**Background**

Warehouses that store pallets several deep lose time when trucks drive into the lanes. Our customers want a pallet channel storage shuttle: a low carrier that runs on rails under the stored pallets, brings a pallet to the last free place and fetches it back, while the truck stays in the aisle. The driver commands it by radio.

**Goals**

- Carry 1,500 kg on pallets 800 mm deep and 1,200 mm wide, long side to the aisle, and raise them 45 mm in no more than 2 s.
- Travel at 30 m/min or more laden and 60 m/min or more empty.
- Find the last free place without help.
- Stop within 1 m of a stop signal, laden or empty. Personnel protection to ISO 13849-1, PL d.
- Let one person change the battery in the aisle within two minutes.

**Constraints**

- Rails: 965 mm clear between the upright webs. The lower flanges, on which the shuttle runs, reach 75 mm inward. Rails are level, indoors and dry.
- Undersides of stored pallets lie 190 mm above the running surface; keep at least 10 mm clear below them.
- Length up to 1,000 mm, mass up to 270 kg.
- A truck moves the shuttle between lanes on two forks at 480 mm centres, entering along the lane.
- 48 V supply. The motors running at any one time may be rated at 600 W in total, so that existing packs and chargers serve.
- 150 shuttles a year. Works cost up to EUR 12,000 each, and no more than EUR 10,000 for dedicated tooling in all.
- We are a steel fabrication and machining shop. Our deburring drum does not take sheets as long as the shuttle.

The designer's answer:

## What the load asks of a 175 mm high machine

I calculate with 240 kg of own mass.

- Wheel: (1,500 + 240) × 9.81 / 4 = 4.3 kN each, evenly shared.
- Lift: 1,500 × 9.81 = 14.7 kN.
- Travel: with 2% rolling resistance, 1,740 × 9.81 × 0.02 = 341 N. Starting at 0.5 m/s² adds 870 N, so 1,211 N.

## Where the pallet rests, and what lifts it

| Question | Chosen | Alternative | Why it loses |
|---|---|---|---|
| Load surface | Two lifting strips beside a fixed centre | One full-width platform | Spanning 777 mm between lift points, a 7.94 plate sags 13 mm under an even load, nearly a third of the stroke, and only 12.5 mm lie between the battery's top and the 180 mm height limit for anything deeper |
| Lift | Cranks, half a turn | Trapezoidal screws | 14.7 kN × 45 mm / 2 s = 331 W; at 35% efficiency, 946 W against 600 W allowed |
| Traction | Two driven wheels on a through axle | One driven wheel | 1,211 N on 4.3 kN needs a friction of 0.28; two wheels need 0.14 |
| Frame | Welded plates, seats bored afterwards | Casting | Needs patterns, and the same boring |

The strips' tops stand at 175 and rise to 220, which carries a pallet 30 clear of its 190 mm seat. The battery, drives and electronics keep the full height between them.

## Lifting evenly with one motor

Two cross shafts, 480 apart, end in cranks of 22.5 throw. A 40 mm track roller on each crank runs in the slot of a yoke under the lift beam. At mid-stroke the cranks need 14.7 kN × 22.5 mm = 331 N·m, plus 8 for the decks. At both dead centres the load asks nothing, so a raised pallet does not rest on the motor.

The 540 W motor, an 80:1 reducer and 14:25 chain wheels give 1.72 × 80 × 25/14 × 0.86 = 211 N·m rated and about 525 at peak. An off-centre pallet may ask 415, an estimate to be tested. The brake holds 4 × 80 × 25/14 = 571. At 3,000 rpm half a turn takes 1.4 s.

With a centred load each duplex chain pulls 169 N·m / 50.7 mm = 3.3 kN. The front sprocket sits on a keyless clamp, so front and rear cranks can be put in phase, and again after the long chain wears.

Each beam slides on two 29.8 mm pins in plain bushes. With the pallet on a strip's edge a pin takes 240 N·m: 92 MPa in its shank, 150 in its fillet.

## Rolling on a 75 mm flange

The wheels are bought, 125 × 50 and rated for 600 kg; each carries 435 if evenly shared, and an off-centre load's share has to be worked out. Their tyres lie between 413 and 461 from the middle, fully on the flange when the shuttle runs straight. Each stub runs in two tapered bearings. The tyre's centre is 71 outside the outer bearing's load centre, and the two centres are 78 apart: 4.3 × 149/78 = 8.2 kN on the outer one.

The 600 W motor gives 1.91 × 12 × 19/14 × 0.9 = 28 N·m at the axle, or 448 N against 341. The peak is 84 N·m, or 1,344 N against 1,211.

Laden speed is held to 35 m/min. The motor brake gives 65 N·m, or 1,040 N, which stops 1,740 kg from there in 0.28 m. From 72 m/min it would take 1.2 m, over the limit: the safety controller must hold the laden speed, but isn't told of the load yet; it needs a safe signal that the decks are up.

Four guide rollers make the shuttle 955 wide, with 5 of play to each web. They stand 1.25 further out than the strips' screw heads, which lie between them. Fully askew, the ends of the strips' skirts reach the web as well: they swing out 5 × 383/212 = 9.0 and have 9 of room.

## Plates, shafts and 150 a year

At this volume nothing gets its own mould or pattern.

| Pieces | Material | Process and what it asks |
|---|---|---|
| Floor, walls, cross members, end panels | S355 | Laser, weld, then bore all bearing seats in line; cut with stock |
| Cover, hatch, bumpers | S355 | Laser, bend all but the hatch; long edges brushed at the bench |
| Side guards | DC01 | Laser and bend |
| Lift beams, outriggers, small brackets | S235 | Laser and bend |
| Motor brackets and feet | S355 | Laser, mill, weld |
| Tread strips | Aluminium 5052-H32 | Emboss and bend; bars kept clear of bends |
| Yokes | Wear steel, 450 HB | Laser, mill the slot |
| Stubs, cranks | 42CrMo4 | Turn, mill key seats |
| Cartridges, cross shafts, guide rollers | C45 | Turn |
| Guide pins | C45 | Turn, harden, grind, chrome |
| Scanner hoods and cups | PA12 | Powder printing, paint |
| Sensor holders | Aluminium 6061-T6 | Saw, mill |

To save mass, only the outer walls of the chassis are of 9.53 plate; they carry 12 kN at a wheel seat against 7.7 kN on the 6.35 inner walls. Both seats then see about 17 MPa.

## Seeing the lane and stopping

Each end has a safety scanner, a stop button, two distance sensors for the lane's end and two sensors for pallets. The scanners and buttons act on a safety controller. It drops two contactors in series and a relay in both brake leads, so the brakes close whatever a drive does.

Bought: gearmotors, wheels, chains, bearings, battery, drives, sensors and all safety devices.

## Leads kept clear of moving parts

The lift beams carry no wiring. Each end's sensors plug into a distributor on its panel, and one 8 mm trunk runs from there to the control board, which also carries the radio. Most leads along the shuttle pass under arches in the cross members, with 45 of room above the floor. Panel holes of 12 let a moulded M8 plug through, and slit grommets close them.

## Building it, and reaching it again

1. Weld the complete chassis, bore the seats, cut the threads, coat.
2. Fit the ends, electronics and gearmotors.
3. Lay in the cross shafts; push the bearing cartridges in from outside; close the chains.
4. Lower each deck 24 outboard, slide it in over the track rollers, and screw its guide blocks to the wall.
5. Fit outriggers, wheels, strips, battery and cover.

The hatch opens over the battery. The cover comes off with twelve screws. A wheel is held by one M12 screw; with the deck raised, the strip's skirt clears it by 5.8. The travel motor slides 13 mm, a whole chain pitch, to take up wear.

## Check against the brief

- **1,500 kg:** to be tested. Mid-stroke torque is above the lift's rated value and below its peak. Its effective value over a stroke is 338/√2 = 239 N·m against 211 rated, so the lifts allowed per hour have to be worked out.
- **Pallets 800 × 1,200:** met, the strips reach 787 along and 947 across.
- **45 mm in 2 s:** met by calculation, 2 × 22.5 in 1.4 s plus half of each ramp; a ramp may last 0.5 s.
- **Speeds:** met by calculation, 35 laden for 30 asked, and 72 m/min empty for 60.
- **Finding the last place:** to be tested. The gap sensor does not range truly on a pallet nearer than about 0.44 m, so a start with an echo is made at a creep.
- **Stop within 1 m:** to be tested. Laden 0.28 m plus reaction, once that speed is safely held; empty, tyre grip decides, about 0.5 m at a friction of 0.3, which leaves 0.4 s for reaction.
- **PL d:** to be tested. The safety controller, brake relay, hatch switch and travel encoder are bought to that level; the scanners, stop buttons and the chain as a whole need their assessment.
- **Battery change:** to be tested. The pack weighs 10.5 kg, and a flat blade is needed to lift the hatch.
- **Rails:** met only when it runs straight, 955 in 965; fully askew, the strips' skirts can brush a web, and a tyre's edge overhangs its flange by 2. Both stay open: the guide rollers must move out 1.4, to a play of 3.6 (5.5 × 212/320). Level rails are a condition: a 5% slope adds 853 N, and the laden start would exceed the peak.
- **Clear under pallets:** met, 190 − 175 = 15 against 10.
- **Length:** met, 900 of 1,000.
- **Mass:** met by estimate, though not at the nominal 220 kg; the parts add up to an estimated 241 of the 270 allowed, to be weighed.
- **Forks at 480:** met, with rubber pads at those centres. They end only 1.5 above the wheels' contact, so the shuttle must not run laden on a floor.
- **48 V, 600 W:** met; 600 and 540 W, never both at once.
- **150 a year:** suited in method, but not shown until the hours per shuttle are added up; each wheel bearing's spacer is ground to its own set, which costs bench time.
- **Cost and tooling:** not costed. Bought wheels, laser-cut plate and printed hoods serve it. Quotes are still needed against EUR 12,000 and 10,000, the strips' embossing dies included.
- **Deburring drum:** not needed for the long outer sheets, whose edges are brushed.

design.py (build123d, millimetres) builds the pieces and their assembly, and ends with product, the parts list, where each made piece names the folder of its shop programs. Its other words: bodies: what moves as one, the first standing still; joins: how the copies of a body hold; joints: a tree, each at 0 in the pose drawn; stops: copies that meet at the end of a range; loops: pins that close a linkage; couples: gears, screws, belts and cables; rolls: how it runs on the floor; cables: drawn only; order: each copy with the way it comes from, and how far; show: about six seconds of the product at work; along: threaded on before the wire is fixed; carries: the load of its use; yearly: how many are made in a year; spec: the ratings, loads, sizes and flows of such a product; drives: what moves each axis; tools: tool points with their payload; unit: two parts of one bought reducer or screw. Part 1 of 4:

FILE: design.py
"""Two-way pallet channel shuttle for pallets 800 deep: 1,500 kg, 45 mm of lift, 48 V."""

import math
from collections import namedtuple

from build123d import *


# ---------------------------------------------------------------- sizes
# Stock gauges and inside bend radii
T_COVER, T_THIN, T_TRAY, T_PANEL, T_WALL, T_FLOOR, T_SIDE, T_YOKE = 1.9, 2.28, 3.04, 4.76, 6.35, 7.94, 9.53, 15.88
R_FLOOR = 9.53
CORNER_RELIEF = 1.5
EDGE_BREAK = 0.3  # brushed onto the cut edges of the outer sheets, which are too long to tumble
CLEAR = {3: 3.4, 4: 4.5, 5: 5.5, 6: 6.6, 8: 9, 10: 11}  # ISO 273 medium
KEYWAY = {20: (6, 3.5, 2.8), 25: (8, 4, 3.3), 30: (8, 4, 3.3)}  # DIN 6885: width, depth in the shaft, depth in the hub
KEY_L, KEY_H = 25, 7
CLINCH = {4: (5.4, 7.9, 2), 6: (8.7, 11, 4)}  # self-clinching nuts: shank, body, height
SUNK_HEAD = 2.24  # ISO 10642, in diameters

# Overall
WIDTH, LENGTH, HEIGHT, STROKE = 955, 900, 175, 45
FACE_Y = 390
PANEL_W = 940
INSIDE_Y = FACE_Y - T_PANEL

# Welded chassis
FLOOR_Z = 4.5
DECK_Z = FLOOR_Z + T_FLOOR
FLOOR_W, FLOOR_MIDDLE_W = 716, 796  # it hangs between the rails
INNER_X, OUTER_X, OUTER_TOP = 300, 342, 156
OUTER_DIP, OUTER_DIP_L = 124, 584  # behind the side guard, clear of the guide pins' heads
SKIRT_NOTCH = (9, 70)  # at each end of the outer wall: its length, and its floor, 25 under a lowered end skirt
BAY_X, SIDE_X = INNER_X - T_WALL, OUTER_X + T_SIDE
TIE_L, TIE_TOP, END_TIE_Y, END_TIE_Z = 80, 118, 364, 65
MEMBER_Y, TONGUE_H, TONGUE_Z, TONGUE_PLAY = 90, 40, 90, 0.2
CHAIN_WINDOW, CABLE_ARCH, PLUG_NOTCH = (37, 30, 150), (64, 192, 58), (44, 120)
REDUCER_WINDOW, REDUCER_WINDOW_X = (114, 56), 131  # the lift reducer moves into it as its chain is tightened
PANEL_TOP, PANEL_STEP = 167.5, 33
WING_X, WING_TOP = 305, 147  # under a strip the panel ends 15 below the lip, and the end skirt shows behind it
LEDGE_W = 35
CHAIN_GUARD_X, CHAIN_GUARD_Z, CHAIN_GUARD_W, CHAIN_GUARD_SCREWS = (-290, 75), (118, 161), 54, (-190, -118, 40)
HATCH_SWITCH, HATCH_SWITCH_SCREWS, HATCH_SWITCH_GRIP, MEMBER_SCREW_Z = (36, 13, 32), (-140, -118), 10, 143
FORK_PAD, FORK_PAD_X = (140, 700, 3), 240

# Cover and hatch
COVER_W, COVER_TOP, COVER_LIP = 608, 171, 9
COVER_L = 2 * (FACE_Y + 1 + T_COVER)
WALL_TOP = COVER_TOP - T_COVER
COVER_SCREWS = [(s * x, e * 360) for e in (-1, 1) for s in (-1, 1) for x in (54, 172, 283)]
HATCH_X, HATCH_L, HATCH_GAP = -274, 272, 2
HINGE_X, HINGE_Y, HINGE_RISE = 56, 115, 0.3
HINGE_L, HINGE_T, HINGE_D, STUD_D, FIXED_LEAF, FIXED_HOLES = 32, 2, 7, 3, 24, [(17, -9), (17, 9)]
HATCH_LEAF, HATCH_HOLES = 70, [(x, 0) for x in (9, 19, 52, 63)]
HATCH_SLOTS, HATCH_SLOT = (-261, 17), (92, 4)  # a flat blade in the left slot lifts the hatch
HATCH_SIGHTS = [(-57, 12), (-34, 7), (-18, 7)]
HATCH_OPENS = 179.2  # it folds back onto the right strip

# Tread strips
STRIP_X, STRIP_W = 390, 167
STRIP_L = 2 * (FACE_Y + 1 + T_THIN)
BAR_H, BAR_W, BAR_L, BAR_SHORT, BAR_PITCH, TREAD_REPEAT, TREAD_MARGIN = 1.2, 2.3, 36, 16, 8.2, 60, 12  # embossed, not rolled, and clear of the bends
STRIP_TOP = HEIGHT - BAR_H
STRIP_SKIRT, STRIP_LIP = 88, 12
STRIP_APRON, APRON_L = 50, 766
STRIP_SCREWS, STRIP_SCREW_Z = (-200, -70, 70, 200), 136  # between the guide rollers, so that no head meets the rail

# Ends
BUMPER_W, BUMPER_TOP, BUMPER_H, BUMPER_NOSE = 798, 74, 41, 774
BUMPER_D = LENGTH / 2 - FACE_Y
BUMPER_BACK, BUMPER_SCREWS, BUMPER_SCREW_Z = 25, (-250, -190, 130, 250), 58.5
BOX_W, BOX_D = (PANEL_W - BUMPER_W) / 2, 42
UP_SENSOR_X, UP_WINDOW, UP_WINDOW_Y = -415, (24, 12), -25
AHEAD_SENSOR_X, AHEAD_WINDOW, AHEAD_WINDOW_Z = 446, (26, 12), 57.5
PALLET_SENSOR, PALLET_SENSOR_Z, PALLET_SCREW = (27, 38, 29), 41, (8, 5)
PALLET_GRIP, PALLET_LEAD, PALLET_GROMMET, LEAD_SLIT = 31, (-20, 58), (215, 42), 5
# The gap sensor looks ahead and up. Its bracket leans outward, which turns the beam 2.4 degrees onto a stored Euro pallet's corner block (EN 13698-1: from x = 455).
# It ranges on that face, 190 to 334 high, from 0.91 m down to 0.44 m; a laden stop takes 0.34, and the encoder counts the last 0.4 to the gap.
# A nearer pallet returns the beam from its underside, so the way never reads as free. A shuttle that starts with an echo only creeps, at 0.05 m/s,
# until the pallet sensor, 15 ahead of its load, meets the stored pallet's edge; it stops within 4 and backs off to the gap
GAP_SENSOR, GAP_TILT, GAP_LEAN, GAP_LENS, GAP_THREADS = (21, 28, 22), 17, 8, (0, -36, -1.5), (8, 22)
GAP_FOOT, GAP_LEG, GAP_BRACKET_Z, GAP_FEET = 24, 35, (-16, 4), [(-18, -7), (-4, -7)]
HOLDER_X, HOLDER_Z, HOLDER_W, HOLDER_H, HOLDER_D = 283, 19, 31.75, 44.45, 57
BARREL_D, HOLDER_BORE, HOLDER_FLOOR, HOLDER_RECESS, HOLDER_WAY = 18, 18.5, 6, (24, 3), 15
HOLDER_SCREWS, HOLDER_GRIP, HOLDER_SINK, HOLDER_SET = [(-6.5, 21), (6.5, 21)], 25.5, 8, 38
SCANNER_X, HOOD_R, HOOD_WALL = -115, 56, 3
WINDOW_Z, WINDOW_H, WINDOW_ARC, MASK_T = 116, 25, 160, 2
CUP_Z, CUP_H = 4, 44  # stops 4 above the wheels' contact
HOOD_SCREW_X, HOOD_SCREW_Z, CUP_SCREW_Z, INSERT_BOSS = 47, (86, 153), 30, 10
SCANNER_W, SCANNER_Z, SCANNER_Y, SCANNER_SCREWS, SCANNER_SOCKET = 60, 56, 400, (67, 107), 87
SCANNER_DOME, SCANNER_PLAY = (27, 22, 26), 2  # its own window: lower and upper radius, height
STAND_W, STAND_FOOT, STAND_SCREWS = 40, 36, [(-11, 26), (11, 26)]
PUCK_X, PUCK_Z, PUCK_STEM = SCANNER_X + 26, 28, (12, 12)
STOP_X, BUTTON_Z, BUTTON_HOLE, STOP_HEAD, STOP_COLLAR = 108, 120, 22.3, 40, 60  # IEC 60947-5-1 hole
DISPLAY_PLATE, DISPLAY_Z, READOUT, READOUT_Z = (60, 80, 2), 122, (37, 18), 145
DISPLAY_SCREW_X, DISPLAY_D = 24, 21
EYE_X, EYE_Z, KEY_X = 235, 125, 172
HUB_X, HUB_Z, HUB_BOX, HUB_PITCH, HUB_SCREW_X, HUB_SCREW_Z = 17, 32, (160, 22, 24), 18, 45, 37  # sensor distributor
HUB_SOCKET_Y, HUB_SOCKET_H, M12_PORTS = 14, 6, (-2, 0, 2)  # for scanner, trunk and stop button; the other sockets are M8

# Shaft lines, as distances from the middle plane
WHEEL_D, WHEEL_W, WHEEL_X, WHEEL_Y = 125, 50, 412, 320
AXLE_Z = WHEEL_D / 2
CRANK_Y, CRANK_Z, THROW = 240, 75, STROKE / 2
BEARING = (30, 62, 16)  # 6206-2RS, for the cranks
FLANGE_X, CARTRIDGE_L = 360, 84
CARTRIDGE_D, CARTRIDGE_PLAY, CARTRIDGE_WAIST, SEAT_D = 72, 0.05, 55, 61.99
FLANGE_D, FLANGE_AF, FLANGE_PCD, FLANGE_T = 100, 78, 86, FLANGE_X - SIDE_X
SPACER_D, SPACER_BORE, SPACER_L = 38.1, 30.2, CARTRIDGE_L - 2 * BEARING[2]
JOURNAL_D, COLLAR_D, THREAD_L, LOCKNUT = 30.01, 37, 10, (45, 7)  # KM 6 locknut, M30 x 1.5
THREAD_X = FLANGE_X - CARTRIDGE_L - 9
SPIGOT_D, SPIGOT_L = 24.98, 32
SLEEVE_X, SLEEVE_D, SLEEVE_L, SLEEVE_SET = THREAD_X - SPIGOT_L, 40, 2 * SPIGOT_L, 23
SHAFT_D, SHAFT_PLAY = 25.4, 1.5  # 0.2 between the two side frames bends it by 21 MPa; play at each end, for the chassis' width
SHAFT_L = 2 * (SLEEVE_X - SHAFT_PLAY)
# A laden wheel carries 4.3 kN, and its outer bearing 8.1 kN: a life of 24,000 h and a static safety of 6.7. The stub's fillet sees 60 MPa, 100 with its notch
TAPER, CUP_W, SEAL = (35, 62, 18), 14, (45, 62, 7)  # 32007 X, back to back; DIN 3760 A
NOSE_L, SEAL_SLEEVE_L, SEAL_SLEEVE_BORE, SEAL_SINK = 17, 9, 35.05, 1
STUB_D, STUB_COLLAR_D, STUB_FILLET, WHEEL_LOCKNUT = 35.01, 43, 2.5, (52, 8)  # KM 7 locknut, M35 x 1.5
STUB_SHOULDER = NOSE_L + SEAL_SINK
CUP_Z_INNER, CUP_Z_OUTER = SEAL_SLEEVE_L + TAPER[2] - CARTRIDGE_L, STUB_SHOULDER - SEAL_SLEEVE_L - TAPER[2]
# Each wheel spacer is turned 0.8 too long, and ground to the gap measured between its own cartridge's cones plus the end play: 48.03 to 48.67 with ISO 492 widths
END_PLAY, SPACER_FITTING = 0.03, 0.8
CONE_Z_INNER = CUP_Z_INNER - END_PLAY
WHEEL_SPACER_D, WHEEL_SPACER_BORE, WHEEL_SPACER_L = 40, 35.2, CUP_Z_OUTER - CONE_Z_INNER  # the shoulder that a 32007 X takes on its cage's side
WHEEL_SEAT_D, WHEEL_SEAT_L, WHEEL_THREAD = 29.98, 34, 24
RIM_D, RIM_RECESS, TYRE_W, TYRE_EDGE = 105, 84, 48, 2
WEB_D, WEB_X, PIN_X, PIN_D, PIN_BOSS, PIN_THREAD = 72, (361.5, 377), 378, 16.99, 24, 14
ROLLER, CRANK_WASHER = (17, 40, 21), (8.4, 24, 2)  # NUTR 17 track roller, ISO 7093 washer
PIN_L = ROLLER[2] - 0.5  # the washer clamps the roller's inner ring and side rings

# Chains, ISO 606: 08B-1 for travel, 08B-2 for the lift
PITCH, ROLLER_D, ROLLER_W, LINK_H, LINK_T, RIVET_D, RIVET_L, STRAND = 12.7, 8.5, 7.75, 11.8, 1.54, 4.45, 17, 13.92
TOOTH_W, TOOTH_SEAT, TOOTH_TIP, TOOTH_FLANK, TOOTH_TAPER = 7.2, 4.35, 2.2, 5.3, (3, 0.8)
PINION_TEETH, LIFT_TEETH, AXLE_TEETH = 14, 25, 19
PINION_HUB, PINION_SET, LIFT_THROAT, THROAT_HOLE = 42, 6, 86, 6.5
# The front cranks' sprocket is clamped at any angle: with all cranks at dead centre it is turned until its chain's upper run is taut
LOCKING_RING, LOCKING_GRIP, LOCKING_SCREWS, TIMING_NECK, TIMING_PILOT, TIMING = (40, 65, 20), 0.05, (53, 14), 5, 40.05, 2.5

# Gearmotors
Gear = namedtuple("Gear", "x y z ratio d length pilot pcd bolt shaft reach bracket_w foot_l rows slot slot_y take_up phase strands row")
LIFT = Gear(x=184, y=155, z=102, ratio=80, d=115, length=130, pilot=80, pcd=100, bolt=10, shaft=25, reach=86, bracket_w=108, foot_l=104,
            rows=((62, 86), (24, 43)), slot=13, slot_y=40, take_up=2, phase=20, strands=2, row=33)
TRAVEL = Gear(x=196, y=-161, z=90, ratio=12, d=80, length=105, pilot=60, pcd=70, bolt=6, shaft=20, reach=40, bracket_w=84, foot_l=82,
              rows=((46, 69), (46, 69)), slot=24, slot_y=21, take_up=13, phase=3.5, strands=1, row=21)  # a whole pitch of take-up: 4.9% of wear
TRAVEL_CHAIN_X, FRONT_CHAIN_X, REAR_CHAIN_X = TRAVEL.row / 2 - SLEEVE_X, SLEEVE_X - LIFT.row / 2, SLEEVE_X + LIFT.row / 2
PILOT_L, PILOT_LEDGE = 4, 8
PILOT_RECESS = PILOT_L + 0.5
FOOT_HEEL = 10  # each slot of a foot lies beside the chains, where a key reaches it
LOCK_WASHER = (8.7, 16.6, 2.5)
# Beyond its two pinions the lift reducer's shaft runs in a floating bearing
SUPPORT_BEARING, SUPPORT_W, SUPPORT_T, SUPPORT_SEAT_D = (20, 42, 12), 52, 12.7, 42.01  # 6004
SUPPORT_JOURNAL_D, SUPPORT_JOURNAL_L, DRAW_THREAD = 20.01, 15, 16  # DIN 332 centre hole M6
CIRCLIP, CIRCLIP_GAP, CIRCLIP_GROOVE = (19, 24, 1.2), 2, 1.3  # DIN 471 20 x 1.2
MOTOR_W, MOTOR_L, BRAKE_D, BRAKE_L, ENCODER_D, ENCODER_L = 80, 125, 76, 32, 56, 18
MOTOR_PLUGS = {"motor": (52, 106, 18), "brake": (44, 141, 10), "encoder": (34, 166, 10)}  # off the axis, behind the reducer, across
PLUG_L, SAFE_SOCKET = 18, (12, 6)

# Lift beams and guides
BEAM_TOP = STRIP_TOP - T_THIN
BEAM_UNDER = BEAM_TOP - T_FLOOR
BEAM_W, BEAM_L, BEAM_H, BEAM_PLAY = STRIP_W - 2 * T_THIN, 760, 46, 0.5
SKIRT_H = 76  # an end skirt runs 2.2 behind the panel, and still reaches 6.5 below its edge at the top of the stroke
YOKE_X, YOKE_W, YOKE_SLOT, YOKE_RAIL, YOKE_SCREW_Y, YOKE_THREAD = STRIP_X, 106, (88, 40.1), 10, 35, 18
DECK_SHIFT = 24  # a deck is lowered so far outboard of its place: yokes outside the crank screws, inner flange inside the outer wall
YOKE_H = BEAM_UNDER - (CRANK_Z - THROW)
# With the pallet on a strip's edge each pin takes 240 N m of roll: 92 MPa in its shank, 150 in its hardened fillet, and under 100 anywhere in the beam
GUIDE_X, GUIDE_Y, GUIDE_D, GUIDE_L = 385, 110, 29.8, 149  # the play lets front and rear cranks differ by 1 mm
GUIDE_HEAD, GUIDE_FILLET, GUIDE_PCD = (68, 12), 3, 52
BLOCK_D, BLOCK_W, BLOCK_H, BLOCK_GRIP, BLOCK_SCREW_Y = 56, 76.2, 88.9, 46, 26
BLOCK_SCREWS, BLOCK_SINK = [(s * BLOCK_SCREW_Y, z) for s in (-1, 1) for z in (34, 78)], 14
BLOCK_TOP, BUSH, BUSH_PRESS = 147, (30, 34, 20), 0.05  # ISO 3547 wrapped bush, sold oversize for an H7 bore; one at each end of a block
GUARD_X, GUARD_L, GUARD_Z, GUARD_STEP, GUARD_NOSE = SIDE_X + BLOCK_D, 594, (18, 158), (17, 106), (27, 62)
GUARD_DROP, GUARD_THREAD, GUARD_NOTCH = 12, 9, (58, 145)
OUTRIGGER_X, OUTRIGGER_Z, OUTRIGGER_L, OUTRIGGER_H = GUARD_X + T_COVER, 24, 480, 80  # apart from the wheels, the lowest thing over a rail
OUTRIGGER_W, OUTRIGGER_DROP, OUTRIGGER_THREAD = PANEL_W / 2 - 1 - OUTRIGGER_X, 56, 18
SIDE_ROLLER_D, SIDE_ROLLER_H, SIDE_ROLLER_Y, SIDE_ROLLER_WAIST, SIDE_SEAT_D = 56, 24, 212, 30, 34.99
SIDE_ROLLER_X = (WIDTH - SIDE_ROLLER_D) / 2
SMALL_BEARING = (15, 35, 11)  # 6202-2RS
POST_BASE, POST_NECK, POST_D, POST_BORE = (34, 7), (20, 9), 15.005, 8.5
SWITCH_X, SWITCH_R, SWITCH_FOOT, SWITCH_Y, SWITCH_SCREWS = -185, 35.5, 34, (-62, 14), [(23, -52), (23, -26)]
SWITCH_D, SWITCH_L, SWITCH_THREAD, SWITCH_REACH = 12, 46, 40, 20  # inductive switch, M12 x 1
RAIL_SENSOR_Y, RAIL_SENSOR_Z, RAIL_LEAD_Z, WALL_LEAD, WALL_CLIPS = 160, OUTRIGGER_Z + 1, 86, (287, 152), (195, 275)
WALL_RISER_Y = 180  # a rail sensor's lead climbs the wall behind the end of the lift reducer's shaft
LEAD_SLEEVE_D, LEAD_SLEEVE_BORE = 15, 11.5  # the rail sensor's plug passes through it
TENSIONER_SCREW_Y, SHOE_W, SHOE_TOP = 38, 32, 58.9
# The travel chain's shoe: width, length and rise; its place, and its screws from there
TRAVEL_SHOE, TRAVEL_SHOE_Y, TRAVEL_SHOE_TOP, TRAVEL_SHOE_SCREWS = (14, 24, 6), -276.5, 106.1, [(-35, -6.5), (-35, 6.5)]

# Battery and electrics
BATTERY, BATTERY_X, BATTERY_PAD = (325, 175, 150), -109, 2
PLUG_X, PLUG_Z, PLUG_BODY, PLUG_NOSE, PLUG_GRIP = -240, 140, (36, 33, 16), 15, 0.04
HANDLE_POCKET, HANDLE_D, BLADE_RECESS, BATTERY_LEAD_IN = (84, 130, 52), 16, (24, 100, 12), 3
TRAY_L, TRAY_W, TRAY_SCREWS = BATTERY[0] + 9, 166, [(x, y) for x in (-140, 0, 140) for y in (-55, 55)]
TRAY_H = WALL_TOP - 0.6 - DECK_Z  # its walls guide the pack past the cover's edges
BATTERY_Z = DECK_Z + T_TRAY + BATTERY_PAD
PLATE_X, PLATE_Y, PLATE_W, MOUNT_H = (-260, 212), 315, 94, 10
PLATE_Z = DECK_Z + MOUNT_H
PLATE_TOP = PLATE_Z + T_COVER
MOUNTS = [(x, PLATE_Y + y) for x in (-222, -51, 204) for y in (-39, 26)]
FUSE_X, CONTACTOR_X, CONVERTER_X, SAFETY_X = -244, (-194, -146), -86, 158
UNIT_SCREW_Y, UNIT_FOOT = 39, 4
BOARD, BOARD_X, BOARD_STANDOFF, STANDOFF_D = (160, 90, 1.6), 35, 10, 4.2
BOARD_HOLES = [(x, y) for x in (-74, 8, 74) for y in (-39, 26)]
BOARD_EDGE_PLUGS = {"down switch": -58, "up switch": -42, "travel drive": -25, "lift drive": -7, "front trunk": 42}  # along the front edge
BOARD_TOP_PLUGS = {"supply": (-70, -8), "antenna": (-54, 34), "rear trunk": (42, 37), "safety": (72, -6.5), "left rail": (-68, 14), "right rail": (56, -12)}
DRIVE, DRIVE_X, DRIVE_SCREW_Y = (36, 110, 100), (85, 175), 66
DRIVE_PLUGS = {"supply": (0, 1, 27, 13), "bus": (0, 1, 39, 9), "logic": (-12, 1, 39, 8), "speed": (12, 1, 39, 8),
               "motor": (0, -1, 38, 13), "encoder": (-9, -1, 25, 8), "brake": (9, -1, 25, 8)}  # x, end, z, across
DRIVE_PLUG_Y = DRIVE[1] / 2 + 5
POWER_BLOCK, POWER_XY, POWER_PLUG_Y = (60, 56, 36), (-170, 135), 18
CHOPPER, CHOPPER_XY = (50, 60, 35), (-252, POWER_XY[1] + POWER_PLUG_Y)
CHOPPER_PORT, SOCKET_H, LINK_TOP = (-20, POWER_PLUG_Y), 5, 129  # both sockets of the chopper's link look up: room for a plug of 45 and a bend above each
RELAY, RELAY_XY, RELAY_PITCH = (24, 64, 56), (186, -172), 12
RESISTOR, RESISTOR_XY, RESISTOR_SCREW_X, RESISTOR_LUG_X = (50, 16, 16), (-95, 232), 31, 15
GROMMET_HOLE, GROMMET_BORE, GROMMET_SLIT = 12, 4.4, 0.4  # a moulded M8 plug, 10 across, passes the hole; the grommet is clipped on afterwards
TRUNK_X, TRUNK_Z, TRUNK_D, TRUNK_CLIPS = 148, 18, 8, (-250, -150, -73, 73, 170)

MIN_Z = (Align.CENTER, Align.CENTER, Align.MIN)
SIDES = (-1, 1)


# ---------------------------------------------------------------- features that several pieces use
def half_section(points):
    """The half section of a round piece, from (radius, z) corners; a third number rounds a corner."""
    with BuildSketch(Plane.XZ) as section:
        Polygon(*[point[:2] for point in points], align=None)
        for r, z, radius in (point for point in points if len(point) > 2):
            fillet(section.vertices().sort_by_distance((r, z, 0))[0], radius)
    return section.sketch


def ring_section(bore, outside, low, high, edge=0.0):
    r, big = bore / 2, outside / 2
    if not edge:
        return half_section([(r, low), (big, low), (big, high), (r, high)])
    return half_section([(r, low + edge), (r + edge, low), (big - edge, low), (big, low + edge), (big, high - edge), (big - edge, high), (r + edge, high), (r, high - edge)])


def block(x, y, z, mode=Mode.ADD):
    """A box between two values on each axis."""
    with Locations((min(x), min(y), min(z))):
        Box(abs(x[1] - x[0]), abs(y[1] - y[0]), abs(z[1] - z[0]), align=Align.MIN, mode=mode)


def rods(d, length, way, *starts, mode=Mode.ADD):
    """Round bosses of one size, from each start along way."""
    with Locations(*[Plane(start, z_dir=way) for start in starts]):
        Cylinder(d / 2, length, align=MIN_Z, mode=mode)


def holes(d, depth, way, *mouths):
    rods(d, depth, way, *mouths, mode=Mode.SUBTRACT)


def sunk_holes(d, depth, *mouths):
    """Down from each mouth, for ISO 10642 screws of size d."""
    with Locations(*mouths):
        CounterSinkHole(CLEAR[d] / 2, SUNK_HEAD * d / 2, depth, 90)


def cone_height(d):
    """Height of a 140 degree drill's point."""
    return d / 2 / math.tan(math.radians(70))


def tapped_section(d, pitch, depth):
    """A blind thread from z = 0 down, with the tap drill's hole three pitches deeper."""
    core, floor = d - pitch, -depth - 3 * pitch
    return half_section([(0, 0), (d / 2, 0), (d / 2, -depth), (core / 2, -depth), (core / 2, floor), (0, floor - cone_height(core))])


def flange(start, end, out, toward, t, r, height):
    """A flange bent through 90 degrees. The bend begins on the outer face between start and end, runs on along out and turns toward."""
    start, end, big = Vector(start), Vector(end), r + t
    with BuildSketch(Plane(start, x_dir=out, z_dir=Vector(out).cross(Vector(toward)))) as section:
        with BuildLine():
            RadiusArc((0, 0), (big, big), -big)
            Polyline((big, big), (big, height), (r, height), (r, big))
            RadiusArc((r, big), (0, t), r)
            Line((0, t), (0, 0))
        make_face()
    extrude(section.sketch, amount=(end - start).length, dir=(end - start).normalized())


def break_edges(sheet, t, size, spared=lambda middle: False):
    """Chamfers the outline and the windows of a sheet piece on both faces, but for the edges that are spared. Size 0 leaves it as it is cut."""
    if not size:
        return
    normals = {}
    for face in sheet.faces():
        for edge in face.edges().filter_by(lambda e: not e.is_closed and abs(e.length - t) > 0.001):
            normals.setdefault(edge, []).append(face.normal_at(edge @ 0.5))
    chamfer([edge for edge, (a, b) in normals.items() if a.dot(b) < 0.5 and not spared(edge @ 0.5)], size)


def window(plane, size, radius, depth):
    """A cut-out with round corners, to both sides of the plane."""
    with BuildSketch(plane) as outline:
        RectangleRounded(*size, radius)
    extrude(outline.sketch, amount=depth, both=True, mode=Mode.SUBTRACT)


def slots(planes, length, width, depth):
    with BuildSketch(*planes) as outline:
        SlotOverall(length, width)
    extrude(outline.sketch, amount=depth, mode=Mode.SUBTRACT)


def key_place(d, z):
    """The floor of the key seat in a shaft of nominal size d, on its +x side."""
    return Plane((d / 2 - KEYWAY[d][1], 0, z), x_dir=(0, 0, 1), z_dir=(1, 0, 0))


def key_seat(d, z):
    slots([key_place(d, z)], KEY_L, KEYWAY[d][0], KEY_H)


def hub_keyway(d, low, high):
    width, _, depth = KEYWAY[d]
    block((0, d / 2 + depth), (-width / 2, width / 2), (low, high), Mode.SUBTRACT)


def circle_of(pcd, count, start=45):
    return [(pcd / 2 * math.cos(a), pcd / 2 * math.sin(a)) for a in (math.radians(start + 360 * k / count) for k in range(count))]


SHAFT_LINES = [(-WHEEL_Y, AXLE_Z), (WHEEL_Y, AXLE_Z), (-CRANK_Y, CRANK_Z), (CRANK_Y, CRANK_Z)]


def foot_slots(gear):
    """A motor bracket's slots: across its foot, and out from the reducer's face."""
    return [(s * gear.slot_y, row) for s, rows in zip(SIDES, gear.rows) for row in rows]


def foot_screws(gear):
    """With a new chain they stand so that the motor can still move by its take-up toward +y."""
    return [(y + gear.take_up - (gear.slot - CLEAR[8]) / 2, row) for y, row in foot_slots(gear)]


# ---------------------------------------------------------------- chassis
TRAY_FEET = [(BATTERY_X + x, y) for x, y in TRAY_SCREWS]
DRIVE_FEET = [(x, e * DRIVE_SCREW_Y) for x in DRIVE_X for e in SIDES] + [(POWER_XY[0] + s * (POWER_BLOCK[0] / 2 + 6), POWER_XY[1]) for s in SIDES]
RESISTOR_FEET = [(CHOPPER_XY[0], CHOPPER_XY[1] + e * UNIT_SCREW_Y) for e in SIDES] + [(RESISTOR_XY[0] + s * RESISTOR_SCREW_X, RESISTOR_XY[1]) for s in SIDES]
RELAY_FEET = [(RELAY_XY[0], RELAY_XY[1] + e * UNIT_SCREW_Y) for e in SIDES]
TENSIONER_FEET = [(FRONT_CHAIN_X, e * TENSIONER_SCREW_Y) for e in SIDES] + [(TRAVEL_CHAIN_X + x, TRAVEL_SHOE_Y + y) for x, y in TRAVEL_SHOE_SCREWS]
STAND_FEET = [(SWITCH_X + x, CRANK_Y + y) for x, y in SWITCH_SCREWS] + [(SCANNER_X + x, e * (SCANNER_Y - SCANNER_W / 2 - y)) for e in SIDES for x, y in STAND_SCREWS]
MOTOR_FEET = [(s * (gear.x + row), gear.y + y) for s, gear in ((-1, TRAVEL), (1, LIFT)) for y, row in foot_screws(gear)]
FLOOR_THREADS = {3: TRAY_FEET, 4: MOUNTS + DRIVE_FEET + RESISTOR_FEET + RELAY_FEET, 5: TENSIONER_FEET + STAND_FEET, 8: MOTOR_FEET}
LEAD_HOLES = [(e * RAIL_SENSOR_Y, RAIL_LEAD_Z) for e in SIDES]  # two, so that a piece serves either side


def make_floor():
    with BuildPart() as floor:
        with BuildSketch() as outline:
            Rectangle(FLOOR_W, 2 * INSIDE_Y)
            RectangleRounded(FLOOR_MIDDLE_W, GUARD_L, 12)
            fillet([v for v in outline.vertices() if abs(abs(v.X) - FLOOR_W / 2) < 0.01 and abs(v.Y) < WHEEL_Y], 10)
            for d, places in FLOOR_THREADS.items():
                with Locations(*places):
                    Circle(d / 2, mode=Mode.SUBTRACT)
        extrude(amount=T_FLOOR)
    return floor.part


def make_inner_wall():
    """Lies flat: x along the lane, y up from the rail, +z outward."""
    with BuildPart() as wall:
        with BuildSketch():
            with Locations((0, (DECK_Z + WALL_TOP) / 2)):
                Rectangle(2 * INSIDE_Y, WALL_TOP - DECK_Z)
            with Locations(*[(e * (MEMBER_Y + T_WALL / 2), TONGUE_Z) for e in SIDES]):
                Rectangle(T_WALL + TONGUE_PLAY, TONGUE_H + TONGUE_PLAY, mode=Mode.SUBTRACT)
            with Locations(*LEAD_HOLES):
                Circle(LEAD_SLEEVE_D / 2, mode=Mode.SUBTRACT)
            with Locations(*SHAFT_LINES):
                Circle(CARTRIDGE_D / 2, mode=Mode.SUBTRACT)
        extrude(amount=T_WALL)
    return wall.part


def make_outer_wall():
    """Its high ends shut the wheel wells off from the cranks, and a deck's end skirts run in their notches."""
    notch, floor = SKIRT_NOTCH
    with BuildPart() as wall:
        with BuildSketch():
            with Locations((0, (DECK_Z + OUTER_TOP) / 2)):
                Rectangle(2 * INSIDE_Y, OUTER_TOP - DECK_Z)
            with Locations((0, OUTER_TOP)):
                RectangleRounded(OUTER_DIP_L, 2 * (OUTER_TOP - OUTER_DIP), 8, mode=Mode.SUBTRACT)
            with Locations(*[(e * INSIDE_Y, OUTER_TOP) for e in SIDES]):
                RectangleRounded(2 * notch, 2 * (OUTER_TOP - floor), 4, mode=Mode.SUBTRACT)
            with Locations(*LEAD_HOLES):
                Circle(LEAD_SLEEVE_D / 2, mode=Mode.SUBTRACT)
            with Locations(*SHAFT_LINES):
                Circle(CARTRIDGE_D / 2, mode=Mode.SUBTRACT)
                with Locations(*circle_of(FLANGE_PCD, 4)):
                    Circle(6 / 2, mode=Mode.SUBTRACT)
            with Locations(*[(e * GUIDE_Y + y, BLOCK_TOP - z) for e in SIDES for y, z in BLOCK_SCREWS]):
                Circle(8 / 2, mode=Mode.SUBTRACT)
        extrude(amount=T_SIDE)
    return wall.part


def make_wall_tie():
    """Three of these join an inner and an outer wall to a side frame. Its seats are bored in line once the whole chassis is welded."""
    with BuildPart() as tie:
        Box(OUTER_X - INNER_X, TIE_L, T_WALL, align=MIN_Z)
    return tie.part


def make_cross_member():
    """Its tongues set the two side frames opposite each other."""
    with BuildPart() as member:
        with BuildSketch():
            with Locations((0, (DECK_Z + WALL_TOP) / 2)):
                Rectangle(2 * BAY_X, WALL_TOP - DECK_Z)
            with Locations((0, TONGUE_Z)):
                Rectangle(2 * INNER_X, TONGUE_H)
            with Locations(*[(x, MEMBER_SCREW_Z) for x in {*CHAIN_GUARD_SCREWS, *HATCH_SWITCH_SCREWS}]):
                Circle(4 / 2, mode=Mode.SUBTRACT)
            width, low, high = CHAIN_WINDOW
            with Locations((FRONT_CHAIN_X, (low + high) / 2)):
                RectangleRounded(width, high - low, 8, mode=Mode.SUBTRACT)
            left, right, high = CABLE_ARCH
            with Locations(((left + right) / 2, 0)):
                RectangleRounded(right - left, 2 * high, 8, mode=Mode.SUBTRACT)
            with Locations((REDUCER_WINDOW_X, LIFT.z)):
                RectangleRounded(*REDUCER_WINDOW, 8, mode=Mode.SUBTRACT)
            width, low = PLUG_NOTCH
            with Locations((PLUG_X, HEIGHT + 10)):
                RectangleRounded(width, 2 * (HEIGHT + 10 - low), 8, mode=Mode.SUBTRACT)
        extrude(amount=T_WALL)
    return member.part


def scanner_opening():
    """Follows the scanner's outline so closely that no finger passes."""
    _, high, height = SCANNER_DOME
    side = [(SCANNER_W / 2, -SCANNER_PLAY), (SCANNER_W / 2, SCANNER_W + SCANNER_PLAY), (high, SCANNER_W + height + SCANNER_PLAY)]
    side = [(x + SCANNER_PLAY, z) for x, z in side]
    with BuildSketch() as opening:
        Polygon(*side, *[(-x, z) for x, z in side[::-1]], align=None)
        fillet(opening.vertices(), 3)
    return opening.sketch


def end_panel(end, edge):
    """Lies flat: x across the lane, y up from the rail. end is -1 in front and 1 at the rear."""
    opening = scanner_opening()
    gap_feet = [Vector(foot).rotate(Axis.Z, -GAP_LEAN) for foot in GAP_FEET]
    with BuildPart() as panel:
        with BuildSketch() as outline:
            with Locations((0, (PANEL_STEP + WING_TOP) / 2)):
                RectangleRounded(PANEL_W, WING_TOP - PANEL_STEP, 2)
            for width, top in ((FLOOR_W, WING_TOP), (2 * WING_X, PANEL_TOP)):
                with Locations((0, (FLOOR_Z + top) / 2)):
                    Rectangle(width, top - FLOOR_Z)
            with Locations((SCANNER_X, SCANNER_Z)):
                add(opening, mode=Mode.SUBTRACT)
            bores = [(BUTTON_HOLE, [(STOP_X, BUTTON_Z)]),
                     (PUCK_STEM[0] + 0.3, [(PUCK_X, PUCK_Z)]),
                     (GROMMET_HOLE, [(s * x, z) for s in SIDES for x, z in ((HOLDER_X, HOLDER_Z), PALLET_GROMMET)]),
                     (CLEAR[6], [(x, BUMPER_SCREW_Z) for x in BUMPER_SCREWS]),
                     (4, [(s * HOLDER_X + x, HOLDER_Z + z) for s in SIDES for x, z in HOLDER_SCREWS]),
                     (CLEAR[4], [(SCANNER_X + s * HOOD_SCREW_X, z) for s in SIDES for z in (*HOOD_SCREW_Z, CUP_SCREW_Z)]),
                     (4, [(-end * UP_SENSOR_X + s * PALLET_SCREW[0], PALLET_SENSOR_Z + PALLET_SCREW[1]) for s in SIDES]),
                     (4, [(-end * (AHEAD_SENSOR_X + foot.X), AHEAD_WINDOW_Z + foot.Y) for foot in gap_feet]),
                     (4, [(HUB_X + s * HUB_SCREW_X, HUB_SCREW_Z) for s in SIDES])]
            if end < 0:
                bores.append((3, [(s * DISPLAY_SCREW_X, READOUT_Z) for s in SIDES]))
                with Locations((0, READOUT_Z)):
                    RectangleRounded(READOUT[0] + 1, READOUT[1] + 1, 2, mode=Mode.SUBTRACT)
            else:
                bores += [(BUTTON_HOLE, [(KEY_X, BUTTON_Z)]), (CLEAR[10], [(s * EYE_X, EYE_Z) for s in SIDES])]
            for d, places in bores:
                with Locations(*places):
                    Circle(d / 2, mode=Mode.SUBTRACT)
        extrude(amount=T_PANEL)
        break_edges(panel, T_PANEL, edge)
    return panel.part


def make_front_panel(edge=EDGE_BREAK):
    return end_panel(-1, edge)


def make_rear_panel(edge=EDGE_BREAK):
    return end_panel(1, edge)


def make_cover_ledge():
    """Its welded edge lies on y = 0."""
    with BuildPart() as ledge:
        with BuildSketch():
            Rectangle(2 * BAY_X, LEDGE_W, align=(Align.CENTER, Align.MIN))
            with Locations(*[(x, INSIDE_Y - y) for x, y in COVER_SCREWS if y > 0]):
                Circle(6 / 2, mode=Mode.SUBTRACT)
        extrude(amount=T_WALL)
    return ledge.part


def make_fork_pad():
    with BuildPart() as pad:
        with BuildSketch():
            RectangleRounded(*FORK_PAD[:2], 15)
        extrude(amount=FORK_PAD[2])
    return pad.part


def make_chain_guard():
    """Shuts off the travel drive from the open hatch. Its top lies on z = 0, its leg on the cross member at y = 0."""
    (left, right), (low, top), bend = CHAIN_GUARD_X, CHAIN_GUARD_Z, 2 * T_COVER
    with BuildPart() as guard:
        block(CHAIN_GUARD_X, (-CHAIN_GUARD_W, -bend), (-T_COVER, 0))
        flange((left, -bend, 0), (right, -bend, 0), (0, 1, 0), (0, 0, -1), T_COVER, T_COVER, top - low)
        holes(CLEAR[4], T_COVER, (0, -1, 0), *[(x, 0, MEMBER_SCREW_Z - top) for x in CHAIN_GUARD_SCREWS])
    return guard.part


# ---------------------------------------------------------------- cover and hatch
LEAVES = {1: (FIXED_LEAF, FIXED_HOLES), -1: (HATCH_LEAF, HATCH_HOLES)}


def hinge_studs(side):
    return [(HINGE_X + side * x, e * HINGE_Y + y) for e in SIDES for x, y in LEAVES[side][1]]


def make_cover(edge=EDGE_BREAK):
    """The top face lies on z = 0."""
    x, y = COVER_W / 2 - 2 * T_COVER, COVER_L / 2 - 2 * T_COVER
    left, right, lip = HATCH_X - HATCH_GAP, HINGE_X + HATCH_GAP / 2, INSIDE_Y - 1
    with BuildPart() as cover:
        with BuildSketch():
            Rectangle(2 * x, 2 * y)
            with GridLocations(2 * x, 2 * y, 2, 2):
                Rectangle(2 * CORNER_RELIEF, 2 * (y - lip), mode=Mode.SUBTRACT)
            with Locations(((left + right) / 2, 0)):
                RectangleRounded(right - left, HATCH_L + 2 * HATCH_GAP, 3, mode=Mode.SUBTRACT)
            with Locations(*[(HINGE_X, e * HINGE_Y) for e in SIDES]):
                Rectangle(HINGE_D + 2, HINGE_L + 2, mode=Mode.SUBTRACT)
            with Locations(*COVER_SCREWS):
                Circle(CLEAR[6] / 2, mode=Mode.SUBTRACT)
        extrude(amount=-T_COVER)
        holes(STUD_D, T_COVER, (0, 0, -1), *hinge_studs(1))
        for s in SIDES:
            flange((s * x, -lip, 0), (s * x, lip, 0), (s, 0, 0), (0, 0, -1), T_COVER, T_COVER, COVER_LIP)
            flange((CORNER_RELIEF - x, s * y, 0), (x - CORNER_RELIEF, s * y, 0), (0, s, 0), (0, 0, -1), T_COVER, T_COVER, COVER_LIP)
        break_edges(cover, T_COVER, edge)
    return cover.part


def make_hatch(edge=EDGE_BREAK):
    right = HINGE_X - HATCH_GAP / 2
    with BuildPart() as hatch:
        with BuildSketch():
            with Locations(((HATCH_X + right) / 2, 0)):
                RectangleRounded(right - HATCH_X, HATCH_L, 2)
            with Locations(*[(HINGE_X, e * HINGE_Y) for e in SIDES]):
                Rectangle(HINGE_D + 2, HINGE_L + 2, mode=Mode.SUBTRACT)
            with Locations(*[(x, 0) for x in HATCH_SLOTS]):
                SlotOverall(*HATCH_SLOT, rotation=90, mode=Mode.SUBTRACT)
            for x, d in HATCH_SIGHTS:  # over the battery's test button and lamps
                with Locations((x, 0)):
                    Circle(d / 2, mode=Mode.SUBTRACT)
        extrude(amount=-T_COVER)
        holes(STUD_D, T_COVER, (0, 0, -1), *hinge_studs(-1))
        break_edges(hatch, T_COVER, edge)
    return hatch.part


def hinge_leaf(side):
    """Half of a strap hinge, its pin along y. The fixed half (side 1) has the outer knuckles and the pin."""
    (length, studs), top, third = LEAVES[side], -HINGE_RISE - T_COVER, HINGE_L / 6
    with BuildPart() as leaf:
        block((0, side * length), (-HINGE_L / 2, HINGE_L / 2), (top - HINGE_T, top))
        rods(HINGE_D, HINGE_L, (0, 1, 0), (0, -HINGE_L / 2, 0))
        if side > 0:
            block((-4, 4), (-third - 0.1, third + 0.1), (-4, 4), Mode.SUBTRACT)
            rods(3, HINGE_L, (0, 1, 0), (0, -HINGE_L / 2, 0))
        else:
            for e in SIDES:
                block((-4, 4), (e * third, e * HINGE_L), (-4, 4), Mode.SUBTRACT)
            holes(3.1, HINGE_L, (0, 1, 0), (0, -HINGE_L / 2, 0))
        holes(CLEAR[STUD_D], HINGE_T, (0, 0, -1), *[(side * x, y, top) for x, y in studs])
    return leaf.part


def make_fixed_leaf():
    return hinge_leaf(1)


def make_hatch_leaf():
    return hinge_leaf(-1)


# ---------------------------------------------------------------- tread strips, beams and guides
def tread_bars():
    """(x, y, angle, length) of each bar of the five-bar pattern; bars that would reach a bend are halved or left out."""
    reach_x, reach_y = STRIP_W / 2 - TREAD_MARGIN, STRIP_L / 2 - TREAD_MARGIN
    step, foot, shift, bars = TREAD_REPEAT / 2, BAR_W / 2 + BAR_H, (BAR_L - BAR_SHORT) / 2, []
    for i in range(-3, 4):
        for j in range(-14 + i % 2, 15, 2):
            angle = -45 if i % 2 else 45
            ux, uy = math.cos(math.radians(angle)), math.sin(math.radians(angle))
            for k in range(-2, 3):
                for along, length in ((0, BAR_L), (-shift, BAR_SHORT), (shift, BAR_SHORT)):
                    x, y = i * step - uy * k * BAR_PITCH + ux * along, j * step + ux * k * BAR_PITCH + uy * along
                    half = (length - BAR_W) / 2 * ux + foot
                    if abs(x) + half <= reach_x and abs(y) + half <= reach_y:
                        bars.append((x, y, angle, length))
                        break
    return bars


def tread_bar(length):
    with BuildPart() as bar:
        with BuildSketch():
            SlotOverall(length + 2 * BAR_H, BAR_W + 2 * BAR_H)
        extrude(amount=BAR_H, taper=45)
    return bar.part


def make_tread_strip():
    """The plate's top lies on z = 0, the skirt on +x."""
    x, y, down = STRIP_W / 2 - 2 * T_THIN, STRIP_L / 2 - 2 * T_THIN, (0, 0, -1)
    apron = APRON_L / 2
    shapes = {length: tread_bar(length) for length in (BAR_L, BAR_SHORT)}
    bars = [Pos(bx, by) * Rot(0, 0, angle) * shapes[length] for bx, by, angle, length in tread_bars()]
    with BuildPart() as strip:
        with BuildSketch():
            Rectangle(2 * x, 2 * y)
            with GridLocations(2 * x, 2 * y, 2, 2):
                Rectangle(2 * CORNER_RELIEF, 2 * (y - apron), mode=Mode.SUBTRACT)
        extrude(amount=-T_THIN)
        flange((x, -apron, 0), (x, apron, 0), (1, 0, 0), down, T_THIN, T_THIN, STRIP_SKIRT)
        flange((-x, -apron, 0), (-x, apron, 0), (-1, 0, 0), down, T_THIN, T_THIN, STRIP_APRON)
        for e in SIDES:
            flange((CORNER_RELIEF - x, e * y, 0), (x - CORNER_RELIEF, e * y, 0), (0, e, 0), down, T_THIN, T_THIN, STRIP_LIP)
        holes(CLEAR[5], T_THIN, (-1, 0, 0), *[(STRIP_W / 2, sy, STRIP_SCREW_Z - STRIP_TOP) for sy in STRIP_SCREWS])
        break_edges(strip, T_THIN, EDGE_BREAK)
        add(bars, clean=False)
        add([Pos(0, 0, -T_THIN) * bar for bar in bars], clean=False, mode=Mode.SUBTRACT)
    return strip.part


YOKE_SCREWS = [(YOKE_X - STRIP_X, e * CRANK_Y + s * YOKE_SCREW_Y) for e in SIDES for s in SIDES]
GUIDE_SCREWS = circle_of(GUIDE_PCD, 4, 0)
PIN_SCREWS = [(GUIDE_X - STRIP_X + x, e * GUIDE_Y + y) for e in SIDES for x, y in GUIDE_SCREWS]


def make_lift_beam():
    """An inverted channel with its top on z = 0 and its outer flange on +x."""
    outer, inner, half = BEAM_W / 2 - R_FLOOR - T_FLOOR, R_FLOOR + T_FLOOR + BEAM_PLAY - BEAM_W / 2, BEAM_L / 2
    with BuildPart() as beam:
        block((inner, outer), (-half, half), (-T_FLOOR, 0))
        for x, s in zip((inner, outer), SIDES):
            flange((x, -half, 0), (x, half, 0), (s, 0, 0), (0, 0, -1), T_FLOOR, R_FLOOR, BEAM_H)
        sunk_holes(8, T_FLOOR, *YOKE_SCREWS, *PIN_SCREWS)
        holes(5, T_FLOOR, (-1, 0, 0), *[(BEAM_W / 2, y, STRIP_SCREW_Z - BEAM_TOP) for y in STRIP_SCREWS])
    return beam.part


def make_end_skirt():
    """Shuts an end of a lift beam, so that no slot opens over the panel as the deck rises. Lies flat, its upper edge on y = 0."""
    with BuildPart() as skirt:
        with BuildSketch():
            with Locations((0, -SKIRT_H / 2)):
                RectangleRounded(BEAM_W - 2 * BEAM_PLAY, SKIRT_H, 3)
        extrude(amount=T_TRAY)
    return skirt.part


def make_yoke():
    """Lies flat about the middle of its slot, its top toward +y."""
    low = YOKE_SLOT[1] / 2 + YOKE_RAIL
    with BuildPart() as yoke:
        with BuildSketch() as outline:
            with Locations((0, (YOKE_H - low) / 2)):
                Rectangle(YOKE_W, YOKE_H + low)
            fillet(outline.vertices().group_by(Axis.Y)[0], 20)
            SlotOverall(*YOKE_SLOT, mode=Mode.SUBTRACT)
        extrude(amount=T_YOKE)
        thread = Solid.revolve(tapped_section(8, 1.25, YOKE_THREAD).face(), 360, Axis.Z)
        with Locations(*[Plane((s * YOKE_SCREW_Y, YOKE_H, T_YOKE / 2), z_dir=(0, 1, 0)) for s in SIDES]):
            add(thread, mode=Mode.SUBTRACT)
    return yoke.part


def guide_pin_outline(stock=0.0):
    r, (head, thick) = GUIDE_D / 2, GUIDE_HEAD
    return [(r - 1, GUIDE_L), (r + stock, GUIDE_L - 1 - stock), (r + stock, thick, GUIDE_FILLET), (head / 2 - 0.5, thick), (head / 2, thick - 0.5), (head / 2, 0.5), (head / 2 - 0.5, 0)]


def make_guide_pin():
    """Stands on its head."""
    with BuildPart() as pin:
        revolve(half_section([(0, GUIDE_L), *guide_pin_outline(), (0, 0)]), Axis.Z)
        holes(8, GUIDE_HEAD[1], (0, 0, 1), *GUIDE_SCREWS)
    return pin.part


BLOCK_BACK = GUIDE_X - SIDE_X


def make_guide_block():
    """About the bush's axis, its top on z = 0 and its back toward -x."""
    with BuildPart() as guide:
        block((-BLOCK_BACK, BLOCK_D - BLOCK_BACK), (-BLOCK_W / 2, BLOCK_W / 2), (-BLOCK_H, 0))
        revolve(half_section([(0, 0), *plain_bore(BUSH[1], -BLOCK_H, 0), (0, -BLOCK_H)]), Axis.Z, mode=Mode.SUBTRACT)
        front = BLOCK_D - BLOCK_BACK
        with Locations(*[Plane((front, y, -z), z_dir=(1, 0, 0)) for y, z in BLOCK_SCREWS]):
            CounterBoreHole(CLEAR[8] / 2, BLOCK_SINK / 2, BLOCK_D - BLOCK_GRIP, BLOCK_D)
        for drop, section in ((GUARD_DROP, tapped_section(5, 0.8, GUARD_THREAD)), (OUTRIGGER_DROP, tapped_section(8, 1.25, OUTRIGGER_THREAD))):
            with Locations(*[Plane((front, s * BLOCK_SCREW_Y, -drop), z_dir=(1, 0, 0)) for s in SIDES]):
                add(Solid.revolve(section.face(), 360, Axis.Z), mode=Mode.SUBTRACT)
    return guide.part

GUARD_SCREWS, OUTRIGGER_SCREWS = [[(e * GUIDE_Y + s * BLOCK_SCREW_Y, BLOCK_TOP - drop) for e in SIDES for s in SIDES] for drop in (GUARD_DROP, OUTRIGGER_DROP)]


def make_side_guard(edge=EDGE_BREAK):
    """Shuts in the cranks and yokes of one side. Lies flat: x along the lane, y up from the rail, its legs toward -z."""
    t, (low, high), (step, step_top), (nose, nose_h) = T_COVER, GUARD_Z, GUARD_STEP, GUARD_NOSE
    half, leg = GUARD_L / 2 - 2 * t, BLOCK_D - 1
    block_screws = [(e * GUIDE_Y + y, BLOCK_TOP - z) for e in SIDES for y, z in BLOCK_SCREWS]
    with BuildPart() as guard:
        with BuildSketch():
            with Locations((0, (low + high) / 2)):
                Rectangle(2 * half, high - low)
            with Locations(*[(e * GUIDE_Y, high) for e in SIDES]):  # for the guide pins' heads
                RectangleRounded(GUARD_NOTCH[0], 2 * (high - GUARD_NOTCH[1]), 4, mode=Mode.SUBTRACT)
            for d, places in ((CLEAR[5], GUARD_SCREWS), (CLEAR[8], OUTRIGGER_SCREWS), (BLOCK_SINK + 1, block_screws), (LEAD_SLEEVE_D + 1, LEAD_HOLES)):
                with Locations(*places):
                    Circle(d / 2, mode=Mode.SUBTRACT)
        extrude(amount=t)
        for e in SIDES:
            flange((e * half, low, t), (e * half, high, t), (e, 0, 0), (0, 0, -1), t, t, leg + t)
        block((-GUARD_L, GUARD_L), (low, step_top), (-leg, step - BLOCK_D), Mode.SUBTRACT)
        block((-GUARD_L, GUARD_L), (AXLE_Z - nose_h / 2, AXLE_Z + nose_h / 2), (-leg, nose - BLOCK_D), Mode.SUBTRACT)
        break_edges(guard, t, edge)
    return guard.part


def make_outrigger(edge=EDGE_BREAK):
    """An angle that carries two guide rollers and a rail sensor well above the rail. Its back lies on x = 0, its underside on z = 0."""
    bend, half, row = R_FLOOR + T_FLOOR, OUTRIGGER_L / 2, SIDE_ROLLER_X - OUTRIGGER_X
    with BuildPart() as angle:
        block((bend, OUTRIGGER_W), (-half, half), (0, T_FLOOR))
        fillet(angle.edges().filter_by(Axis.Z).group_by(Axis.X)[-1], 12)
        flange((bend, -half, 0), (bend, half, 0), (-1, 0, 0), (0, 0, 1), T_FLOOR, R_FLOOR, OUTRIGGER_H)
        for d, y in ((8, SIDE_ROLLER_Y), (SWITCH_D, RAIL_SENSOR_Y)):
            holes(d, T_FLOOR, (0, 0, 1), *[(row, e * y, 0) for e in SIDES])
        for d, places in ((CLEAR[8], OUTRIGGER_SCREWS), (LEAD_SLEEVE_D + 1, LEAD_HOLES)):
            holes(d, T_FLOOR, (1, 0, 0), *[(0, y, z - OUTRIGGER_Z) for y, z in places])
        break_edges(angle, T_FLOOR, edge)
        if edge:
            chamfer(angle.faces().sort_by(Axis.Z)[0].edges().filter_by(lambda e: e.is_closed), edge)  # countersunk before tapping
    return angle.part


def bearing_bore(seat, waist, width, length):
    """A bore from z = length down to 0, with a bearing seat and a lead-in at each end."""
    r, w = seat / 2, waist / 2
    return [(r + 0.5, length), (r, length - 0.5), (r, length - width), (w, length - width), (w, width), (r, width), (r, 0.5), (r + 0.5, 0)]


def side_roller_outline():
    r = SIDE_ROLLER_D / 2
    return [(r - 2, SIDE_ROLLER_H), (r, SIDE_ROLLER_H - 2), (r, 2), (r - 2, 0)]


def make_guide_roller():
    with BuildPart() as roller:
        revolve(half_section(side_roller_outline() + bearing_bore(SIDE_SEAT_D, SIDE_ROLLER_WAIST, SMALL_BEARING[2], SIDE_ROLLER_H)[::-1]), Axis.Z)
    return roller.part


POST_H = POST_NECK[1] + SIDE_ROLLER_H


def post_outline():
    r, (base, low), (neck, high) = POST_D / 2, POST_BASE, POST_NECK
    return [(r - 0.5, POST_H), (r, POST_H - 0.5), (r, high), (neck / 2, high), (neck / 2, low), (base / 2 - 0.5, low), (base / 2, low - 0.5), (base / 2, 0)]


def make_roller_post():
    with BuildPart() as post:
        revolve(half_section([(POST_BORE / 2, POST_H), *post_outline(), (POST_BORE / 2, 0)]), Axis.Z)
    return post.part


# ---------------------------------------------------------------- cartridges and shafts; z = 0 is the cartridge's outer face
def cartridge_outline():
    r, big = (CARTRIDGE_D - CARTRIDGE_PLAY) / 2, FLANGE_D / 2
    return [(big - 0.5, 0), (big, -0.5), (big, -FLANGE_T), (r, -FLANGE_T), (r, 1 - CARTRIDGE_L), (r - 1, -CARTRIDGE_L)]


def cartridge_bore():
    return [(r, z - CARTRIDGE_L) for r, z in bearing_bore(SEAT_D, CARTRIDGE_WAIST, BEARING[2], CARTRIDGE_L)]


def wheel_cartridge_outline():
    """Its nose reaches on toward the wheel."""
    r, big, end = (CARTRIDGE_D - CARTRIDGE_PLAY) / 2, FLANGE_D / 2, SEAL_SINK - CARTRIDGE_L
    return [(r - 1, NOSE_L), (r, NOSE_L - 1), (r, 0), (big - 0.5, 0), (big, -0.5), (big, -FLANGE_T), (r, -FLANGE_T), (r, end + 1), (r - 1, end)]


def wheel_cartridge_bore():
    """Each seat takes a bearing's cup and, before it, a seal."""
    end = SEAL_SINK - CARTRIDGE_L
    return [(r, z + end) for r, z in bearing_bore(SEAT_D, CARTRIDGE_WAIST, NOSE_L - CUP_Z_OUTER, NOSE_L - end)]


def cartridge(outline, bore):
    with BuildPart() as housing:
        revolve(half_section(outline + bore[::-1]), Axis.Z)
        Box(FLANGE_AF, FLANGE_AF, 2 * CARTRIDGE_L, mode=Mode.INTERSECT)
        holes(CLEAR[6], FLANGE_T, (0, 0, -1), *circle_of(FLANGE_PCD, 4))
    return housing.part


def make_cartridge():
    return cartridge(cartridge_outline(), cartridge_bore())


def make_wheel_cartridge():
    return cartridge(wheel_cartridge_outline(), wheel_cartridge_bore())


def make_bearing_spacer():
    with BuildPart() as spacer:
        revolve(ring_section(SPACER_BORE, SPACER_D, 0, SPACER_L), Axis.Z)
    return spacer.part


def make_wheel_spacer():
    with BuildPart() as spacer:
        revolve(ring_section(WHEEL_SPACER_BORE, WHEEL_SPACER_D, 0, WHEEL_SPACER_L), Axis.Z)
    return spacer.part


def seal_sleeve_outline():
    r = SEAL[0] / 2
    return [(r - 0.3, SEAL_SLEEVE_L), (r, SEAL_SLEEVE_L - 0.3), (r, 1.5), (r - 0.6, 0)]


def seal_sleeve_bore():
    r, relief = SEAL_SLEEVE_BORE / 2, STUB_FILLET + 0.2
    return [(r + relief, SEAL_SLEEVE_L), (r, SEAL_SLEEVE_L - relief), (r, 0.5), (r + 0.5, 0)]


def make_seal_sleeve():
    """Stands on a bearing's cone. The seal runs on it, and its bore clears the stub's fillet."""
    with BuildPart() as sleeve:
        revolve(half_section(seal_sleeve_outline() + seal_sleeve_bore()[::-1]), Axis.Z)
    return sleeve.part


THREAD_Z, SLEEVE_Z, WHEEL_Z = THREAD_X - FLANGE_X, SLEEVE_X - FLANGE_X, WHEEL_X - FLANGE_X
STUB_END = WHEEL_Z + WHEEL_SEAT_L - 0.5
SPIGOT_KEY_Z, WHEEL_KEY_Z = SLEEVE_Z + SPIGOT_L / 2, WHEEL_Z + WHEEL_SEAT_L / 2
PIN_Z, PIN_END = PIN_X - FLANGE_X, PIN_X - FLANGE_X + PIN_L
WEB_Z = [x - FLANGE_X for x in WEB_X]


def inner_end(driven, thread, journal):
    """From the inner end to the journal: keyed spigot and locknut thread."""
    r, t = SPIGOT_D / 2, thread / 2
    spigot = [(r - 1, SLEEVE_Z), (r, SLEEVE_Z + 1), (r, THREAD_Z)] if driven else []
    return [*spigot, (t - 1, THREAD_Z), (t, THREAD_Z + 1), (t, THREAD_Z + THREAD_L), (journal / 2, THREAD_Z + THREAD_L + 1)]


def crank_journal():
    return [*inner_end(True, BEARING[0], JOURNAL_D), (JOURNAL_D / 2, 0), (COLLAR_D / 2, 0)]


def stub_journal(driven):
    return [*inner_end(driven, TAPER[0], STUB_D), (STUB_D / 2, STUB_SHOULDER, STUB_FILLET), (STUB_COLLAR_D / 2, STUB_SHOULDER)]


def wheel_seat_outline():
    r = WHEEL_SEAT_D / 2
    return [(STUB_COLLAR_D / 2, WHEEL_Z), (r, WHEEL_Z, 0.5), (r, STUB_END - 1), (r - 1, STUB_END)]


def wheel_stub(driven):
    outline = stub_journal(driven) + wheel_seat_outline()
    with BuildPart() as stub:
        revolve(half_section([(0, outline[0][1]), *outline, (0, STUB_END)]), Axis.Z)
        revolve(Pos(0, 0, STUB_END) * tapped_section(12, 1.75, WHEEL_THREAD), Axis.Z, mode=Mode.SUBTRACT)
        key_seat(30, WHEEL_KEY_Z)
        if driven:
            key_seat(25, SPIGOT_KEY_Z)
    return stub.part


def make_drive_stub():
    return wheel_stub(True)


def make_idler_stub():
    return wheel_stub(False)


def web_outline():
    return [(COLLAR_D / 2, WEB_Z[0]), (WEB_D / 2 - 0.5, WEB_Z[0]), (WEB_D / 2, WEB_Z[0] + 0.5), (WEB_D / 2, WEB_Z[1])]


def make_crank():
    """The pin lies on the key's side, so that all four cranks stand in phase."""
    with BuildPart() as crank:
        revolve(half_section([(0, SLEEVE_Z), *crank_journal(), *web_outline(), (0, WEB_Z[1])]), Axis.Z)
        rods(PIN_BOSS, PIN_Z - WEB_Z[1], (0, 0, 1), (THROW, 0, WEB_Z[1]))
        rods(PIN_D, PIN_L, (0, 0, 1), (THROW, 0, PIN_Z))
        chamfer(crank.edges().group_by(Axis.Z)[-1], 0.5)
        revolve(Pos(THROW, 0, PIN_END) * tapped_section(8, 1.25, PIN_THREAD), Axis((THROW, 0, 0), (0, 0, 1)), mode=Mode.SUBTRACT)
        key_seat(25, SPIGOT_KEY_Z)
    return crank.part


SHAFT_KEY_Z = SLEEVE_X - SPIGOT_L / 2


def shaft_end_outline():
    r, end, shoulder = SPIGOT_D / 2, SHAFT_L / 2, SHAFT_L / 2 - SPIGOT_L
    return [(r - 1, end), (r, end - 1), (r, shoulder), (SHAFT_D / 2, shoulder)]


def make_cross_shaft():
    end = shaft_end_outline()
    with BuildPart() as shaft:
        revolve(half_section([(0, SHAFT_L / 2), *end, *[(r, -z) for r, z in end[::-1]], (0, -SHAFT_L / 2)]), Axis.Z)
        for s in SIDES:
            key_seat(25, s * SHAFT_KEY_Z)
    return shaft.part
